**Double-level screw terminal block for 35 mm rail**

**Who and why**
- Panel builders run out of rail length in control cabinets. They want two separate circuits in the width of one block, each joining two wires.

**Use**
- Clips by hand onto EN 60715 rail, 35 × 7.5 mm with 1 mm lips. One block comes out of a row with a screwdriver.
- Takes copper wire to 2.5 mm², solid or fine-stranded, stripped 9 mm (gauge A3, 2.8 × 2.4 mm), or with a DIN 46228-4 ferrule (collar 4.7 mm, sleeve 8 mm).
- Tightened from the front to 0.4 Nm with a 0.6 × 3.5 mm flat blade; type-tested at 10% more. A wire holds 50 N.
- Nothing drops out when a clamp is opened.
- The last block in a row needs no end plate.

**Existing accessories**
- One comb bridge for both levels: pitch 5.8 mm, pins gripping in a 2.4 × 1.6 mm window in the conductor, 13.9 mm below the comb's seat.
- Dovetail markers, about 4.5 mm wide, one above each wire.

**Electrical**
- EN 60947-7-1: 24 A with at most 45 K rise, 300 A for one second, 750 V, 6 kV impulse.
- Self-extinguishing insulation; IP20.

**Limits**
- At most 75 mm across the rail and 75 mm off the mounting plate.
- At most 18 g.

**Volume and cost**
- 1,000,000 a year; factory cost of €0.60 or less.

**Maker**
- A maker of electrical connectors. Assembly is automatic, with straight insertion moves and no hand fitting.
- Purchasing allows only one width of strip for each metal.

---

**What the brief fixes**

The comb fixes the block at 5.8 mm thick. Into that go two insulating walls, a clamp, and a passage for a 2.4 mm wide gauge. The load cases are 0.4 Nm on a screw (0.44 Nm in the test), 300 A through the conductor, and a rail that spreads the feet.

**1. Two tiers, with the upper one off centre**

Two tiers of equal length would bury the lower screws. The lower tier is therefore 64 mm long and the upper 33 mm, so all four screws face the fitter. Their axes lie 9.2 mm in from the ends.

The lower level also needs a comb shaft on one shoulder. With a centred upper tier, only 4.2 mm would remain between tier and screw well, too little for the 5.6 mm mouth. Moving the tier 3.25 mm sideways widens one shoulder to 18.75 mm and still leaves 1 mm between tier and well on the other.

The conductors' undersides lie at 19.8 and 46.8 mm. Both top faces are then 13.9 mm below their comb seats: 35.2 − 21.3 and 62.2 − 48.3.

**2. A clamp that closes its own force**

A screw pressing on the wire would turn on the strands and cut them. A thread in the plastic would lose its grip as the plastic creeps. Here the screw stands on a copper bar and turns in place, while a steel cage climbs its thread and lifts the wire against the bar's underside. The force runs through screw, bar, wire and cage only.

- Force: 0.4 Nm / (0.21 × 2.5 mm) = 762 N, taken as about 750 N from here on. With smooth threads in the test, 0.44 / (0.16 × 2.5 mm) = 1,100 N.
- Thread: M2.5 × 0.45, lead angle 3.7°, so it locks itself.
- Travel: 2.9 mm, or 6.4 turns.

**3. A folded cage instead of a machined one**

Four million machined clamp bodies a year don't suit a €0.60 block. A folded strip does, but one 0.8 mm wall holds only 1.8 pitches of thread. The strip's ends therefore overlap and both are tapped, which gives 1.6 mm, or 3.6 pitches, once the cage has climbed 1 mm and the inner lap has left the screw's plain tip. A tongue on the inner lap sits in an eye of the far wall and keeps the loop shut.

The thickness adds up exactly: 0.6 wall + 0.1 play + 0.8 + 2.8 opening + 0.8 + 0.1 + 0.6 = 5.8 mm. Strip of 1 mm would leave a 2.4 mm opening, too narrow for the 2.5 mm bar.

The floor bends with about 750 × 3.6 / 8 = 340 N·mm on 5 × 0.8² / 6 = 0.53 mm³, or 630 MPa; folds and laps reach up to 1,200 MPa. Soft DC01 folds to the 0.4 mm radius but can't carry that, so the cage is carbonitrided after tapping.

**4. Bars from one strip**

Tinned copper, 2.5 × 1.5 mm, gives 3.75 mm². The grooves that bite the wire reduce this to 3.45 mm², so 300 A is 87 A/mm². Pads 4.3 mm wide centre the bars and leave 4.05 mm² beside the comb window. Both bars are cropped lengthwise from 4.3 mm strip, as purchasing asks.

**5. Leading the wire in**

The funnel narrows to a throat 2.6 mm wide, whose roof lies 0.1 mm below the bar, so the wire can't catch on the bar's end. Cheeks then narrow the way to 2.5 mm. A stop wall stands 11.9 mm from the end face. A ferrule's collar enters until its 8 mm sleeve reaches 1.6 mm past the screw's axis. A guard bent down from the cage's floor shuts the throat when the cage is up, so a wire can't go under it.

**6. Screws that stay in and jack nothing**

Backed off past open, the screw rises 2.2 mm, leaves the thread and turns free on a plain pilot. Without the pilot it would push against the plastic. A pip in each well then catches the head. The mould's slide can't strip such an undercut, so the pip is staked after the screw is in.

A fitter may leave a spare screw backed out, with its head close to the well's mouth. Plain wells would then leave only about 6.9 mm between neighbouring lower screws and 9 mm between upper ones. At 750 V and pollution degree 3, even PA6 with a CTI of 600, the grade used here, needs 10 mm of creepage. So each well ends in a collar 4.3 mm above the backed-out head: 2 × 4.3 + 1.7 = 10.3 mm on the lower level and 2 × 4.3 + 1.5 = 10.1 mm on the upper.

**7. Feet moulded with the housing**

A separate metal foot adds a piece and an assembly station. Two sprung loops do the job in the same shot. With one hook home, the other must gain 35 − 33.4 = 1.6 mm, which the loops share at 0.8 mm each. The inner leg, about 1.2 mm thick and 8.6 mm long, then strains by 3 × 1.2 × 0.8 / 8.6² ≈ 4%. With one rigid foot, the other would see 8%.

The legs stand 34.5 mm apart, so the rail keeps each spread by 0.25 mm and the block grips. A finger limits how far a screwdriver can pry a loop.

**8. A closed, ribbed box**

An open side would need an end plate. A snap-on cover would leave a seam beside live cages. The cover is welded at 24 pegs and along a ridge round its rim. Ribs form the pockets and part the levels; a solid body would add enough plastic to break the 18 g limit.

PA6 V0 is self-extinguishing and tolerates the feet's strain, which a brittle thermoset would not.

**Making**

- Housing: injection moulded across its thickness, with slides for wells and entries. It asks for 0.5° draft, cored lumps and a sprue sunk in a dimple, so that blocks pack flat.
- Cover: straight-pull injection mould with an edge gate.
- Bars: progressive die, tumbled, tinned. The webs beside the window are 1.35 mm, 0.9 of the thickness.
- Cages: notched and bent in a progressive die, closed on a multi-slide, tapped, carbonitrided, tempered, zinc plated.
- Screws: 23MnB4, cold headed, slotted, thread rolled, hardened, zinc plated.
- Bought in: strip, wire and moulding compound; no finished parts.

**Assembly**

1. Slide a cage over each end of both bars.
2. Lay both sets sideways into the open housing.
3. Drop the screws down the wells, run them into the cages and stake the pips.
4. Press in the cover and weld it.
5. Run the cages open; test continuity and insulation.

**Check against the brief**

- Across the rail: met, 66.3 mm of 75. Off the plate: met, 63.6 − 5.5 + 7.5 = 65.6 mm of 75.
- Mass: about 15 g estimated; to be weighed.
- Comb: 5.8 mm pitch, 13.9 mm depth and 2.4 × 1.6 mm window agree on both levels. The wells' collars stand at least 4.2 mm from the pins' middle and the upper tier 2.55 mm, so a symmetrical comb that passes the tier also passes the collars; the comb's width must still be measured. No end plate: met, wall and cover close both sides.
- Markers: four dovetail seats with stop walls; fit to be tested, above all on the lower level, where the wells' collars rise right behind the seats.
- Gauge: passes at nominal sizes, 2.5 mm wide and just under 2.9 mm high, with 0.1 mm or less to spare each way; to be tested on mouldings. Strip length: met, the insulation enters by 11.9 − 9 = 2.9 mm. Ferrule: its 4.7 mm collar has a 4.75 mm relief; to be tested.
- Blade: only 3.55 mm lies between pip and opposite wall, so a 3.5 mm blade must run at least 0.15 mm off the screw's axis as it turns. The corners of its 0.6 mm thick tip sweep √(3.5² + 0.6²) = 3.55 mm, which leaves no play, so the pip must stand out less; to be tested.
- Torque and 50 N pull: to be tested. A wire or ferrule that stays thicker than 2 mm under the clamp leaves the inner lap only partly on the thread, so the outer lap must be worked out alone. At 1,100 N the cage may yield slightly beside its inner hole, as 1,200 × 1,100 / 750 = 1,760 MPa exceeds the hard case's 1,600 MPa: it needs more steel there.
- Captive screws: to be tested on staked pips.
- 24 A, 45 K and 300 A: to be tested.
- 750 V and 6 kV: estimated 8 mm clearance and 10 mm creepage, except between neighbouring wires; to be tested. The wells' collars keep even fully backed-out screws of neighbouring blocks at least 10.1 mm apart. Neighbouring wires, bare from 2.9 mm inside their entries, have only about 2 × 2.9 + 1 = 6.8 mm of creepage plus their insulation's thickness, so the entries must be deepened.
- Self-extinguishing plastic: met by a grade rated V0 at 0.4 mm, as some walls are only about 0.5 mm thick. IP20: met, as every opening to live parts is under 5 mm wide across the block's thickness, against a 12 mm test finger.
- Clipping on and off: to be tested. Prying as far as the finger, 2.2 mm, strains the legs by about 11% and may leave a set in them, so the finger must stop them sooner.
- Cost: not costed; to be worked out against €0.60 before release. The folded cages, moulded feet and single copper strip serve it.

Still open: a slanted pull of roughly 20 N on an upper wire may unhook a lone block. The feet must hold harder, or the buyer must agree to end brackets and ducted wires for lone blocks as well as rows.

Accepted trade-offs: upper wires pass over the lower screws, so the lower level is wired first. Rail with 1.5 mm lips doesn't fit the 1.2 mm slot.

design.py (build123d, millimetres) builds the pieces and their assembly, and ends with product, the parts list, where each made piece names the folder of its shop programs. Its other words: bodies: what moves as one, the first standing still; joins: how the copies of a body hold; joints: a tree, each at 0 in the pose drawn; stops: copies that meet at the end of a range; couples: gears, screws, belts and cables; order: each copy with the way it comes from, and how far; show: about six seconds of the product at work; stands: false if it is held, hung or bolted down; mounted: what a wall, door or bench holds; set: formed after fitting; yearly: how many are made in a year; spec: the ratings, loads, sizes and flows of such a product; turn: leaves its place by turning; tools: tool points with their payload.

FILE: design.py
"""Double-level screw terminal block for 35 mm DIN rail: 2.5 mm2, 24 A, 750 V."""
from itertools import pairwise

from build123d import *


# Body
LENGTH, HEIGHT, THICK = 66.3, 63, 5.8
BASE_END, TIER_END, STEP = 32, 33 / 2, 18.75
TIER_X = BASE_END - STEP - TIER_END
SHOULDER, SHOULDER_LIP, DIP = 35.2, 34.1, 0.8
SKIN = 0.6  # back wall and cover
DRAFT = 0.5
ROOM = THICK - 2 * SKIN
CORING = 2.5  # depth of the outer pockets, from either side

# Feet for the top-hat rail EN 60715 TH 35-7.5, with lips of 1 only. Each is a loop on two springy legs: a lip rides up the
# hook's ramp and the two loops give 0.8 each; seated, the rail keeps each spread by 0.25, so that the block grips. A screwdriver
# in the outer pocket draws one hook back 1.3 with 11 N (twice that when dry); the finger stops the leg at 2.2
SPAN, SEAT, LIP_SLOT, HOOK = 34.5, 5.5, 1.2, 1.2
LEG, HOOK_TOP = SPAN / 2, SEAT - LIP_SLOT
SOLE, BEAM, FOOT_ROOT = 1.3, 7.7, 12.9

# Levels: the undersides of the bars, and the screws' distances from the middle of their tier
LOWER_Z, UPPER_Z = 19.8, 46.8
INSET = 9.2
LOWER_REACH, UPPER_REACH = BASE_END - INSET, TIER_END - INSET
LEVELS = [(0, LOWER_REACH, LOWER_Z), (TIER_X, UPPER_REACH, UPPER_Z)]
BRIDGE_X = 15.8

# Bars of hard copper strip, 3.75 mm2
BAR_T, BAR_W, BAR_R = 1.5, 2.5, 0.75
PAD_L, PAD_W, BAR_END = 6, 4.3, 3.7
WINDOW_L, WINDOW_W = 2.4, 1.6
GROOVE_L, GROOVE_W, GROOVE_DEPTH, GROOVE_PITCH = 2, 0.5, 0.15, 2.8
UPPER_BAR, LOWER_BAR = (UPPER_REACH, [0]), (LOWER_REACH, [BRIDGE_X, TIER_X])  # the screws' reach and the pads

# Cage
CAGE_L, CAGE_W, CAGE_H = 5, 4.4, 8.3
STRIP, BEND_R = 0.8, 0.4
INNER_LAP, OUTER_LAP = 1.35, 2.2
TONGUE_W, EYE_W, EYE_H, EYE_PLAY = 3.2, 3.4, 1, 0.1
EYE_TOP = CAGE_H - BEND_R - 2 * STRIP  # one thickness clear of the fold, which parts the laps
LAP_TOP = EYE_TOP - EYE_PLAY
GUARD_W, GUARD_DROP = 2, 2.1
GUARD_X, BORE_W = CAGE_L / 2 + BEND_R + STRIP, CAGE_W - 2 * STRIP
OPENING, STROKE = 3, 2.9

# Screw M2.5, slotted for a blade ISO 2380 0.6 x 3.5, with nearly two turns to spare over the shut cage. Backed off, it
# rises by RUN_OUT, leaves the thread and turns free on its plain pilot, so that it jacks nothing
THREAD, PITCH, BLANK_D = 2.5, 0.45, 2.2
PILOT_D, PILOT_L = 1.95, 0.8
SHANK, HEAD_D, HEAD_H, HEAD_R = 7.2, 3.7, 1.5, 0.2
SLOT_W, SLOT_DEPTH = 0.7, 0.7
CAGE_Z = -OPENING - STRIP
RUN_OUT = CAGE_Z + CAGE_H - BAR_T - PILOT_L

# Wells; WELL_FOOT counts from the bar's underside. The head stands in a closed bore, clear of the cover's seam
PLAY, OVERCUT = 0.1, 0.2
WELL_D, TUBE_FOOT, TUBE_H = 4.3, 56, 6.5
GUIDE_D, WELL_BORE, WELL_FOOT = 2.7, 3.8, BAR_T + SHANK - 2 * PLAY
FLARE_Z, FLARE_W, FLARE_REACH = 30.5, 4.1, 4.4

# A pip on each well's back wall passes the blade and keeps the screw captive above its run-out. It is staked once
# the screw is in, as the mould's slide strips no undercut
LIFT = RUN_OUT + PLAY
PIP_R, PIP_Y, PIP_Z = 0.5, 2.1, BAR_T + SHANK + HEAD_H + LIFT + 0.35

# A collar round each well rises 4.3 over the backed-out head, for the creepage to the next block's screw; RIM counts from
# the bar's underside
RIM, RIM_R = BAR_T + SHANK + HEAD_H + LIFT + 4.3, 0.2

# Entries. The mouth takes the collar of a ferrule DIN 46228-4 2.5-8 as far as the knee; the throat's roof lies under the bar,
# and cheeks lead on from it to the cage
ENTRY_W, ENTRY_SILL, ENTRY_H = 4.6, 4.7, {LOWER_Z: 6.9, UPPER_Z: 9}
KNEE, KNEE_W, KNEE_SILL, KNEE_ROOF = 6.4, 4.4, 4.4, 1.6
COLLAR_D, COLLAR_Z = 4.75, -1.25
WAIST, WAIST_W, WAIST_SILL, WAIST_ROOF = 5.6, 3.6, 3.9, 0.9
THROAT_W, THROAT_SILL, THROAT_ROOF, LAND, CHEEK_GAP = 2.6, 3.05, -0.1, 0.3, 2.5

# Mouths for comb bridges (z, x, length, width), from the inside upward
TOP_MOUTH = [(60, TIER_X, 2.6, 3.4), (HEIGHT - DIP, TIER_X, 2.9, 4.2)]
SHOULDER_MOUTH = [(32.7, BRIDGE_X, 3, 3.3), (33.6, BRIDGE_X, 3.2, 3.5), (SHOULDER, BRIDGE_X + 1, 5.6, 4.2)]

# The cover is welded in by ultrasound. Its pegs' stems pilot it into the recess; then their roots, 0.2 over the sockets,
# melt in shear, and a ridge melts all round its rim and seals the seam against the live parts
PEG_D, PEG_ROOT, STEM_D, PEG_L, PEG_LEAD = 1.6, 0.5, 1.3, 2.2, 0.3
SOCKET_D, SOCKET_DEPTH, BOSS_D = 1.4, 3, 2.9
RIDGE_W, RIDGE_H, RIDGE_INSET = 0.3, 0.25, 0.3

BACK, FRONT = Plane.XZ.offset(-THICK / 2), Plane.XZ.offset(THICK / 2)
LEDGE = FRONT.offset(-SKIN)


# Outlines are lists of corners (x, z, radius); places are (x, z)
def moved(points, dx=0, dz=0, side=1):
    return [(dx + side * x, dz + z, *r) for x, z, *r in points][::side]


def both(half, middle=0):
    return moved(half, middle) + moved(half, middle, side=-1)


def outline(corners):
    with BuildSketch() as sketch:
        with BuildLine():
            FilletPolyline([c[:2] for c in corners], radius=[c[2] for c in corners], close=True)
        make_face()
    return sketch.sketch


def pair(corners, middle=0):
    return outline(moved(corners, middle)) + outline(moved(corners, middle, side=-1))


def drafted(sketch, plane, depth):
    """Extrudes a sketch from a plane, narrowing by the draft; a negative depth goes behind the plane."""
    prisms = []
    for face in sketch.faces():
        with BuildPart() as prism:
            extrude(plane * face, depth, plane.z_dir)
            draft(prism.faces().sort_by(Axis.Y)[1:-1], plane, DRAFT if depth > 0 else -DRAFT)
        prisms.append(prism.part)
    return prisms


# The dovetail for a marker, from the end face and the top of its tier
MARKER = [(0, -11.4, 1), (-0.3, -10.5, 0.15), (-1.3, -11.8, 0.25), (-3, -8.2, 0.3), (-4.5, -9.8, 0.2), (-4.7, -8.5, 0.3),
          (-4.4, -7.9, 0.3), (-5.1, -6.1, 0.5), (-6.4, -4.8, 0.2), (-4.3, -4.5, 0.2), (-5, -2.2, 2), (-5.1, -1.1, 0.3),
          (-3.7, -0.9, 0.15), (-4.3, 0, 0.4)]
MARKER_STOP = [(-5, -9.9, 0), (-4.1, -9.9, 0), (-4.5, -7.9, 0), (-5, -7.9, 0)]

# The beam's underside with its rail seat, the hook, the sole and the screwdriver pocket; the loop's window with its stop finger
FOOT = [(10, BEAM, 2), (13.6, SEAT, 0.3), (15.1, SEAT, 0.15), (15.1, FOOT_ROOT, 1), (LEG, FOOT_ROOT, 1), (LEG, HOOK_TOP, 0.4),
        (LEG - HOOK, HOOK_TOP, 0.2), (18, 0, 4.5), (LENGTH / 2, 0, 1), (LENGTH / 2, 4.1, 0.7), (31.7, 4.1, 0.65),
        (31.7, 2.9, 0.5), (32, 2.5, 0.3), (32, SOLE, 0.3), (30.2, SOLE, 0.3), (30.2, 5, 2), (BASE_END, FOOT_ROOT, 2)]
LOOP = [(18.25, SOLE, 2), (29.5, SOLE, 0.8), (29.5, 5, 2), (31.3, FOOT_ROOT, 0.6), (29.1, FOOT_ROOT, 0.6), (28.4, 10.9, 1.5),
        (22.4, 10.9, 0.6), (21.7, SEAT, 0.4), (20, SEAT, 0.4), (20.2, FOOT_ROOT, 0.7), (18.6, FOOT_ROOT, 0.7), (18.3, 8, 20)]
PRY_WALL = [(29.9, 0.9, 0), (32.4, 0.9, 0), (32.4, 4, 0), (29.9, 4, 0)]

# Corings in the beam, and round a top well
BEAM_POCKET = [(0.5, BEAM + 1, 0.5), (10.3, BEAM + 1, 2), (14.1, 6.6, 0.5), (14, FOOT_ROOT, 0.5), (0.5, FOOT_ROOT, 0.5)]
WELL_POCKET = [(4.9, 56.2, 0.5), (9.7, 56.2, 0.4), (9.7, 59.2, 0.4), (10.9, 59.7, 0.3), (10.7, 61.4, 0.3), (9.9, 61.6, 0.3),
               (9.6, 62.3, 0.3), (3.9, 62.3, 0.3), (3.9, 61.5, 0.3), (4.9, 60.7, 0.8)]

# The housing's outline
BASE_SIDE = FOOT + moved(MARKER, BASE_END, SHOULDER_LIP) + [(BASE_END + MARKER[-1][0], LOWER_Z + RIM, RIM_R)]
TIER_SIDE = moved(MARKER, TIER_END, HEIGHT) + [(10.2, HEIGHT, RIM_R), (10.2, UPPER_Z + RIM, RIM_R), (4.4, UPPER_Z + RIM, RIM_R),
                                               (4.4, HEIGHT, RIM_R), (1.5, HEIGHT - DIP, 3)]
PROFILE = [*BASE_SIDE, (20, LOWER_Z + RIM, RIM_R), (20, SHOULDER, RIM_R), (TIER_X + TIER_END, SHOULDER, 1.5), *both(TIER_SIDE, TIER_X),
           (TIER_X - TIER_END, LOWER_Z + RIM, 0.3), *moved(BASE_SIDE, side=-1)]

# The cover's outline, and its sunk label panel
COVER_BASE = [(21.5, 14, 0.6), (21.5, 11.6, 1.1), (28.4, 11.6, 1.2), (28.4, 23.6, 0.6), (27.1, 24, 0.3), (25.3, 29.2, 1),
              (25.3, 33, 0.6), (21, 33.5, 5)]
COVER_TIER = [(15.6, 33.5, 0.7), (15.6, 40.8, 1.2), (12.5, 40.9, 0.7), (12.5, 52.8, 0.6), (11.4, 53.2, 0.3), (11.2, 55.5, 0.5),
              (4.2, 55.5, 0.6), (4.2, 60.8, 1.2)]
COVER = [*COVER_BASE, *both(COVER_TIER, TIER_X), *moved(COVER_BASE, side=-1)]
PANEL_Z, PANEL_L, PANEL_H, PANEL_R, PANEL_DEPTH = 26.5, 25.4, 13, 0.8, 0.1

# Places of the pegs, and of the ejectors' marks (x, z, diameter); sleeves round the sockets' pins eject the middle
SHAFT_RIB, CROSS_RIB = 4.15, 12.5
PEGS = [*both([(2.9, 59.6), (11.4, 52.1), (14.3, 39.7), (16, 32.3)], TIER_X),
        *both([(SHAFT_RIB, 39.7), (SHAFT_RIB, 23.7), (SHAFT_RIB, 15.6)], TIER_X),
        *both([(27.4, 22.9), (27.4, 12.8), (22.6, 12.8)]),
        (19.4, 32.3), (CROSS_RIB, 23.7), (CROSS_RIB, 15.6), (-16.8, 15.6)]
EJECTOR_DEPTH = 0.05
EJECTORS = [(0, 8.4, 1.2), (29.7, 13.9, 1.6), (19.9, 34.4, 1.2), (10.4, 50.7, 1.6), *both([(2.7, 61.7, 1.1)], TIER_X),
            *both([(17.3, 3.6, 1.2), (29.7, 0.8, 1.2), (32.4, 3.35, 1.2), (21.2, 10.7, 1.6), (29.6, 22.5, 1.2), (26.2, 31, 1.2)])]
BEAM_EJECTORS = both([(11.8, 10.9, 2.4)])
GATE_AT, GATE_D, DIMPLE_D, DIMPLE_DEPTH = (TIER_X + SHAFT_RIB, 23.7), 1.4, 2.6, 0.4  # sinks the sprue's stub under the back

# Rooms between the ribs (left, right, floor, roof); the barrier parts the two levels
RIB, CELL_R = 1, 0.3
SHAFT_L, SHAFT_R = TIER_X - SHAFT_RIB, TIER_X + SHAFT_RIB
STOP_RIB, SIDE_RIB, FLOOR_RIB, BARRIER = 19.65, -14.7, 14.3, 33.5
CELLS = [(a, b, FLOOR_RIB, BARRIER) for a, b in pairwise([-STOP_RIB, SIDE_RIB, SHAFT_L, SHAFT_R, CROSS_RIB, STOP_RIB])]
CELLS += [(-18.7, SHAFT_L, BARRIER, 40.3), (SHAFT_L, SHAFT_R, BARRIER, 60.8), (SHAFT_R, 12.2, BARRIER, 40.3)]

# A clamp's pocket, from the screw's axis outward and the bar's underside upward: the open cage stands on a rest under
# the screw, and its guard hangs free in a pit
GUIDE, THROAT, REST_L, REST_H = CAGE_L / 2 + 2 * PLAY, GUARD_X + 2 * PLAY, 2, 1.2
PIT, POCKET_ROOF = CAGE_Z - GUARD_DROP - PLAY, CAGE_Z + CAGE_H + STROKE + PLAY
POCKET = [(-GUIDE, -PLAY / 2, 0.15), (-GUIDE, CAGE_Z - REST_H, 0.3), (-REST_L / 2, CAGE_Z - REST_H, 0.3), (-REST_L / 2, CAGE_Z, 0.2),
          (REST_L / 2, CAGE_Z, 0.2), (REST_L / 2, PIT, 0.5), (THROAT, PIT, 0.25), (THROAT, BAR_T + 2 * PLAY, 0.1),
          *both([(GUIDE, BAR_T + 2 * PLAY, 0.15), (GUIDE, POCKET_ROOF, 0.15)])]

# The clamps: x of the screw, z of the bar's underside, and the side that the wire comes from
CLAMPS = [(middle + side * reach, z, side) for middle, reach, z in LEVELS for side in (1, -1)]


def make_entry(x, z, side):
    """The funnel that leads a wire under the bar."""
    throat, mouth = (THROAT_W, -THROAT_SILL, THROAT_ROOF), (ENTRY_W, -ENTRY_SILL, ENTRY_H[z] - ENTRY_SILL)
    collar = [(WAIST, 0), (INSET + 1, 0), (INSET + 1, COLLAR_D / 2 + 0.03), (KNEE, COLLAR_D / 2), (WAIST, WAIST_W / 2 - PLAY)]
    with BuildPart() as entry:
        for out, width, sill, roof in ((THROAT - OVERCUT, *throat), (THROAT + LAND, *throat), (WAIST, WAIST_W, -WAIST_SILL, WAIST_ROOF),
                                       (KNEE, KNEE_W, -KNEE_SILL, KNEE_ROOF), (INSET, *mouth), (INSET + 1, *mouth)):
            with BuildSketch(Plane.YZ.offset(x + side * out)), Locations((0, z + (sill + roof) / 2)):
                Rectangle(width, roof - sill)
        loft(ruled=True)
        with BuildSketch(Plane.XZ), Locations((x, z + COLLAR_Z)):
            Polygon(moved(collar, side=side), align=None)
        revolve(axis=Axis((x, 0, z + COLLAR_Z), (1, 0, 0)))
    return entry.part


def make_cheeks(way, end):
    """Wedges beside the guards, on the back wall (way 1) or on the cover (way -1)."""
    wedge = [(GUIDE, CHEEK_GAP / 2), (end, BORE_W / 2), (end, ROOM / 2), (GUIDE, ROOM / 2)]
    with BuildPart() as cheeks:
        for x, z, side in CLAMPS:
            with BuildSketch(Plane.XY.offset(z - OPENING)):
                Polygon([(x + side * out, way * y) for out, y in wedge][::side * way], align=None)
            extrude(amount=OPENING + THROAT_ROOF, dir=(0, 0, 1))
    return cheeks.part


def make_shafts(top=HEIGHT + 1):
    """What opens upward: two round wells, two wells that flare to a D, and the two mouths for comb bridges."""
    bore, wider, flare = WELL_BORE / 2, (WELL_BORE + PLAY) / 2, FLARE_W / 2
    with BuildPart() as shafts:
        for x, z, _ in CLAMPS[2:]:
            with BuildSketch(Plane.XZ), Locations((x, 0)):
                Polygon((0, z + WELL_FOOT), (bore, z + WELL_FOOT), (wider, z + PIP_Z + PIP_R), (WELL_D / 2, HEIGHT), (WELL_D / 2, top), (0, top), align=None)
            revolve(axis=Axis((x, 0, 0), (0, 0, 1)))
        for x, z, side in CLAMPS[:2]:
            for height, half, out, corner in ((z + WELL_FOOT, bore, bore, bore - 0.1), (FLARE_Z, bore + 0.02, bore + 0.02, bore - 0.1),
                                              (z + PIP_Z + PIP_R, wider, FLARE_REACH - 0.6, 0.55),
                                              (SHOULDER_LIP, flare, FLARE_REACH, 0.15), (top, flare, FLARE_REACH, 0.15)):
                corners = [(-half, -half, half - 0.1), (out, -half, corner), (out, half, corner), (-half, half, half - 0.1)]
                with BuildSketch(Plane.XY.offset(height)):
                    add(outline(moved(corners, x, side=side)))
            loft(ruled=True)
        with Locations([(x, 0, z + WELL_FOOT) for x, z, _ in CLAMPS]):
            Cylinder(GUIDE_D / 2, WELL_FOOT - POCKET_ROOF + OVERCUT, align=(Align.CENTER, Align.CENTER, Align.MAX))
        for mouth in (TOP_MOUTH, SHOULDER_MOUTH):
            for height, x, length, width in [*mouth, (top, *mouth[-1][1:])]:
                with BuildSketch(Plane.XY.offset(height)), Locations((x, 0)):
                    Rectangle(length, width)
            loft(ruled=True)
    return shafts.part


def make_housing(staked=True):
    with BuildPart() as housing:
        add(drafted(outline(PROFILE), BACK, THICK))
        add(drafted(pair(LOOP), FRONT, -THICK), mode=Mode.SUBTRACT)

        # Stop walls behind the screwdriver pockets and the markers
        with BuildSketch(BACK):
            add([pair(PRY_WALL), pair(moved(MARKER_STOP, BASE_END, SHOULDER_LIP)), pair(moved(MARKER_STOP, TIER_END, HEIGHT), TIER_X)])
        extrude(amount=SKIN)

        # The beam and the walls round the top wells are cored from both sides
        for pockets in (pair(BEAM_POCKET), pair(WELL_POCKET, TIER_X)):
            add(drafted(pockets, FRONT, -CORING) + drafted(pockets, BACK, CORING), mode=Mode.SUBTRACT)
        with Locations([(x, 0, TUBE_FOOT + TUBE_H / 2) for x, _, _ in CLAMPS[2:]]):
            Cylinder(WELL_D / 2 + SKIN, TUBE_H)

        # Recess for the cover
        with BuildSketch(FRONT):
            offset(outline(COVER), PLAY)
        extrude(amount=-SKIN, mode=Mode.SUBTRACT)

        # Rooms between the ribs, round the bosses of the pegs
        with BuildSketch(mode=Mode.PRIVATE) as cells:
            for left, right, floor, roof in CELLS:
                with Locations(((left + right) / 2, (floor + roof) / 2)):
                    Rectangle(right - left - RIB - 2 * CELL_R, roof - floor - RIB - 2 * CELL_R)
            with Locations(PEGS):
                Circle(BOSS_D / 2 + CELL_R, mode=Mode.SUBTRACT)
            offset(amount=CELL_R)
        add(drafted(cells.sketch, LEDGE, -ROOM), mode=Mode.SUBTRACT)

        # Pockets of the clamps, joined by the bar's seat across the ribs
        for middle, reach, z in LEVELS:
            add(drafted(outline(both(moved(POCKET, reach, z), middle)), LEDGE, -ROOM), mode=Mode.SUBTRACT)
        add(make_cheeks(1, THROAT + OVERCUT))

        # Sockets, ejectors' marks, the gate's dimple, entries and wells
        with BuildSketch(LEDGE), Locations(PEGS):
            Circle(SOCKET_D / 2)
        extrude(amount=-SOCKET_DEPTH, taper=DRAFT, mode=Mode.SUBTRACT)
        for plane, marks in ((FRONT, EJECTORS), (FRONT.offset(-CORING), BEAM_EJECTORS)):
            with BuildSketch(plane):
                for x, z, diameter in marks:
                    with Locations((x, z)):
                        Circle(diameter / 2)
            extrude(amount=-EJECTOR_DEPTH, mode=Mode.SUBTRACT)
        with BuildSketch(BACK), Locations(GATE_AT):
            Circle(DIMPLE_D / 2)
        extrude(amount=DIMPLE_DEPTH, mode=Mode.SUBTRACT)
        with BuildSketch(BACK.offset(DIMPLE_DEPTH)), Locations(GATE_AT):
            Circle(GATE_D / 2)
        extrude(amount=PLAY - DIMPLE_DEPTH)

        add([make_entry(*clamp) for clamp in CLAMPS], mode=Mode.SUBTRACT)
        add(make_shafts(), mode=Mode.SUBTRACT)
        if staked:
            with Locations([(x, PIP_Y, z + PIP_Z) for x, z, _ in CLAMPS]):
                Sphere(PIP_R)
    return housing.part


def make_cover():
    with BuildPart() as cover:
        add(drafted(outline(COVER), LEDGE, SKIN))
        with BuildSketch(FRONT), Locations((TIER_X, PANEL_Z)):
            RectangleRounded(PANEL_L, PANEL_H, PANEL_R)
        extrude(amount=-PANEL_DEPTH, mode=Mode.SUBTRACT)

        # The ridge round the rim, the pegs and the cheeks
        rim = LEDGE * outline(COVER).wire().offset_2d(-RIDGE_INSET)
        with BuildSketch(Plane(rim @ 0, x_dir=(0, 1, 0), z_dir=rim % 0)):
            Polygon((0, -RIDGE_W / 2), (RIDGE_H, 0), (0, RIDGE_W / 2), align=None)
        sweep(path=rim)
        for diameter, length in ((PEG_D, PEG_ROOT), (STEM_D, PEG_L)):
            with BuildSketch(LEDGE), Locations(PEGS):
                Circle(diameter / 2)
            extrude(amount=-length)
        chamfer(cover.edges().group_by(Axis.Y)[-1], PEG_LEAD)
        add(make_cheeks(-1, THROAT - PLAY))
    return cover.part


def bar_edge(reach, pads):
    """A bar is narrow where it passes the cages; its pads centre it between wall and cover, and the first has the bridge's window."""
    end = reach + BAR_END
    pad = both([(PAD_L / 2 + 1, BAR_W / 2, BAR_R), (PAD_L / 2, PAD_W / 2, BAR_R)])
    return [(end, BAR_W / 2, 0), *(corner for x in pads for corner in moved(pad, x)), (-end, BAR_W / 2, 0)]


def grooves(reach):
    """Cross grooves in the underside bite into the wire."""
    return [side * reach + step * GROOVE_PITCH / 2 for side in (1, -1) for step in (1, -1)]


def make_bar(reach, pads):
    edge = bar_edge(reach, pads)
    with BuildPart() as bar:
        with BuildSketch():
            add(outline(edge + [(x, -y, r) for x, y, r in reversed(edge)]))
            with Locations((pads[0], 0)):
                RectangleRounded(WINDOW_L, WINDOW_W, BAR_R, mode=Mode.SUBTRACT)
        extrude(amount=BAR_T)
        with BuildSketch(), Locations([(x, 0) for x in grooves(reach)]):
            Rectangle(GROOVE_W, GROOVE_L)
        extrude(amount=GROOVE_DEPTH, mode=Mode.SUBTRACT)
    return bar.part


def make_upper_bar():
    return make_bar(*UPPER_BAR)


def make_lower_bar():
    return make_bar(*LOWER_BAR)


def make_cage():
    """A strip folded into a loop and locked by the inner lap's tongue in an eye of the far wall; both laps are tapped.
    Under load the laps tilt until the tongue bears, which binds the screw and leaves 0.07 of spring. At 750 N floor, folds
    and laps bend with 600 to 1200 MPa, of which the hard case (1600 MPa) carries three quarters."""
    out, inside, outer_r = CAGE_W / 2, BORE_W / 2, BEND_R + STRIP
    with BuildPart() as cage:
        with BuildSketch(Plane.YZ):
            add(outline([(-OUTER_LAP, CAGE_H, 0), (out, CAGE_H, outer_r), (out, 0, outer_r), (-out, 0, outer_r), (-out, LAP_TOP, outer_r),
                         (INNER_LAP, LAP_TOP, 0), (INNER_LAP, LAP_TOP - STRIP, 0), (-inside, LAP_TOP - STRIP, BEND_R), (-inside, STRIP, BEND_R),
                         (inside, STRIP, BEND_R), (inside, CAGE_H - STRIP, BEND_R), (-OUTER_LAP, CAGE_H - STRIP, 0)]))
        extrude(amount=CAGE_L / 2, both=True)
        with Locations((0, inside, EYE_TOP)):
            Box(EYE_W, STRIP, EYE_H, align=(Align.CENTER, Align.MIN, Align.MAX), mode=Mode.SUBTRACT)
        with Locations((0, 0, LAP_TOP)):
            Box(TONGUE_W, out, STRIP, align=(Align.CENTER, Align.MIN, Align.MAX))

        # The guard shuts the entry under a raised cage
        with BuildSketch(Plane.XZ):
            add(outline([(0, 0, 0), (GUARD_X - STRIP, 0, BEND_R), (GUARD_X - STRIP, -GUARD_DROP, 0), (GUARD_X, -GUARD_DROP, 0),
                         (GUARD_X, STRIP, outer_r), (0, STRIP, 0)]))
        extrude(amount=GUARD_W / 2, both=True)
        with Locations((0, 0, CAGE_H)):
            Hole(THREAD / 2, CAGE_H / 2)
    return cage.part


def make_screw():
    top, thread_end, cone = SHANK + HEAD_H, SHANK - PITCH, (THREAD - PILOT_D) / 2
    with BuildPart() as screw:
        with BuildSketch(Plane.XZ):
            add(outline([(0, 0, 0), (PILOT_D / 2, 0, 0.1), (PILOT_D / 2, PILOT_L, 0), (THREAD / 2, PILOT_L + cone, 0), (THREAD / 2, thread_end, 0),
                         (BLANK_D / 2, thread_end, 0), (BLANK_D / 2, SHANK, HEAD_R), (HEAD_D / 2, SHANK, HEAD_R), (HEAD_D / 2, top, HEAD_R), (0, top, 0)]))
        revolve()
        with Locations((0, 0, top)):
            Box(HEAD_D + 1, SLOT_W, 2 * SLOT_DEPTH, mode=Mode.SUBTRACT)
    return screw.part


if __name__ == "__main__":
    cage, screw = make_cage(), make_screw()
    assembly = Compound(children=[
        Location((0, 0, 0)) * make_housing(),  # Housing-1
        Location((0, 0, 0)) * make_cover(),  # Cover-1
        Location((0, 0, LOWER_Z)) * make_lower_bar(),  # Lower bar-1
        Location((TIER_X, 0, UPPER_Z)) * make_upper_bar(),  # Upper bar-1
        *[Location((x, 0, z + CAGE_Z), (0, 0, 90 - 90 * side)) * cage for x, z, side in CLAMPS],  # Cage
        *[Location((x, 0, z + BAR_T)) * screw for x, z, side in CLAMPS],  # Screw
    ])

# Each screw stands on its bar and turns in place; its cage climbs the thread and presses the wire under the bar, with
# about 750 N at 0.4 Nm. Opened, the cage stands on its rest and the screw rises to its pip
TWIST = 360 * STROKE / PITCH
BARS = {1: "Lower bar-1", 2: "Lower bar-1", 3: "Upper bar-1", 4: "Upper bar-1"}


def level(name, first, second):
    return {"group": name, "steps": [
        {"put": [BARS[first]]},
        {"put": [f"Cage-{first}"], "from": [1, 0, 0], "travel": 8},
        {"put": [f"Cage-{second}"], "from": [-1, 0, 0], "travel": 8}]}


product = {
    "name": "Double-level DIN rail terminal block",
    "yearly": 1000000,
    "pieces": {
        "Housing": {"folder": "housing", "material": "PA6 V0", "finish": "#8f9095 plastic", "set": True},
        "Cover": {"folder": "cover", "material": "PA6 V0", "finish": "#e4e7ea frosted clear plastic"},
        "Lower bar": {"folder": "lower_bar", "material": "copper ETP", "finish": "tin"},
        "Upper bar": {"folder": "upper_bar", "material": "copper ETP", "finish": "tin"},
        "Cage": {"folder": "cage", "material": "steel DC01", "finish": "zinc steel",
                 "threads": [{"male": False, "d": THREAD, "pitch": PITCH, "from": [0, 0, CAGE_H], "to": [0, 0, LAP_TOP - STRIP]}]},
        "Screw": {"folder": "screw", "material": "bolt steel 23MnB4", "finish": "zinc steel",
                  "threads": [{"male": True, "d": THREAD, "pitch": PITCH, "from": [0, 0, PILOT_L], "to": [0, 0, SHANK - PITCH]}]},
    },
    "bodies": {"frame": ["Housing-1", "Cover-1", "Lower bar-1", "Upper bar-1"],
               **{f"screw {n}": [f"Screw-{n}"] for n in BARS}, **{f"cage {n}": [f"Cage-{n}"] for n in BARS}},
    "joins": [["Cover-1", "Housing-1", "weld"]],  # ultrasonic, at the pegs and all round the rim
    "joints": [joint for n, (x, z, _) in enumerate(CLAMPS, 1) for joint in (
        {"name": f"screw {n}", "type": "turn-slide", "on": "frame", "moves": f"screw {n}", "at": [x, 0, z + BAR_T + SHANK],
         "axis": [0, 0, -1], "range": {"turn": [0, TWIST], "slide": [-LIFT, 0]}},
        {"name": f"cage {n}", "type": "slide", "on": "frame", "moves": f"cage {n}", "at": [x, 0, z], "axis": [0, 0, 1], "range": [0, STROKE]})],
    "couples": [{"follows": f"cage {n}", "drive": f"screw {n}.turn", "ratio": PITCH / 360, "between": [f"Cage-{n}", f"Screw-{n}"]} for n in BARS],
    "stops": [stop for n, bar in BARS.items() for stop in (
        {"joint": f"screw {n}.slide", "at": 0, "between": [f"Screw-{n}", bar]},
        {"joint": f"screw {n}.slide", "at": -LIFT, "between": [f"Screw-{n}", "Housing-1"]},
        {"joint": f"cage {n}", "at": 0, "between": [f"Cage-{n}", "Housing-1"]},
        {"joint": f"cage {n}", "at": STROKE, "between": [f"Cage-{n}", bar]})],
    "order": [{"put": ["Housing-1"]},
              level("lower level", 1, 2), {"put": ["@lower level"], "from": [0, -1, 0], "travel": 8},
              level("upper level", 3, 4), {"put": ["@upper level"], "from": [0, -1, 0], "travel": 8},
              {"put": [f"Screw-{n}" for n in BARS], "from": [0, 0, 1], "travel": 16},  # down the wells, whose pips are then staked
              {"put": ["Cover-1"], "from": [0, -1, 0], "travel": 6}],
    "show": [{"move": {"screw 3.turn": TWIST, "screw 4.turn": TWIST}, "seconds": 2},
             {"move": {"screw 1.turn": TWIST, "screw 2.turn": TWIST}, "seconds": 2},
             {"move": {f"screw {n}.turn": 0 for n in BARS}, "seconds": 2}],
    "stands": False,
    "mounted": ["Housing-1"],  # clipped on the rail
    "spec": {"size": [LENGTH, THICK, UPPER_Z + RIM], "volts": 750, "amps": 24, "hz": 50, "ka": 0.3, "bil_kv": 6, "watts_lost": 0.8, "ip": 20,
             "mates": [["Housing-1", "DIN foot", [0, 0, SEAT], [0, 0, -1]]],
             "swap": {"pull": [0, 0, 1], "grip": "Housing-1", "live": False, "tools": True},
             "work": [{"drive": "screw 1.turn", "by": "hand", "out": "cage 1", "travel": STROKE, "newtons": 750}],
             "loads": [{"joint": "screw 1.turn", "newton_metres": 0.4}, {"on": "Screw-3", "newtons": 50, "way": [0, 0, -1]}]},
}
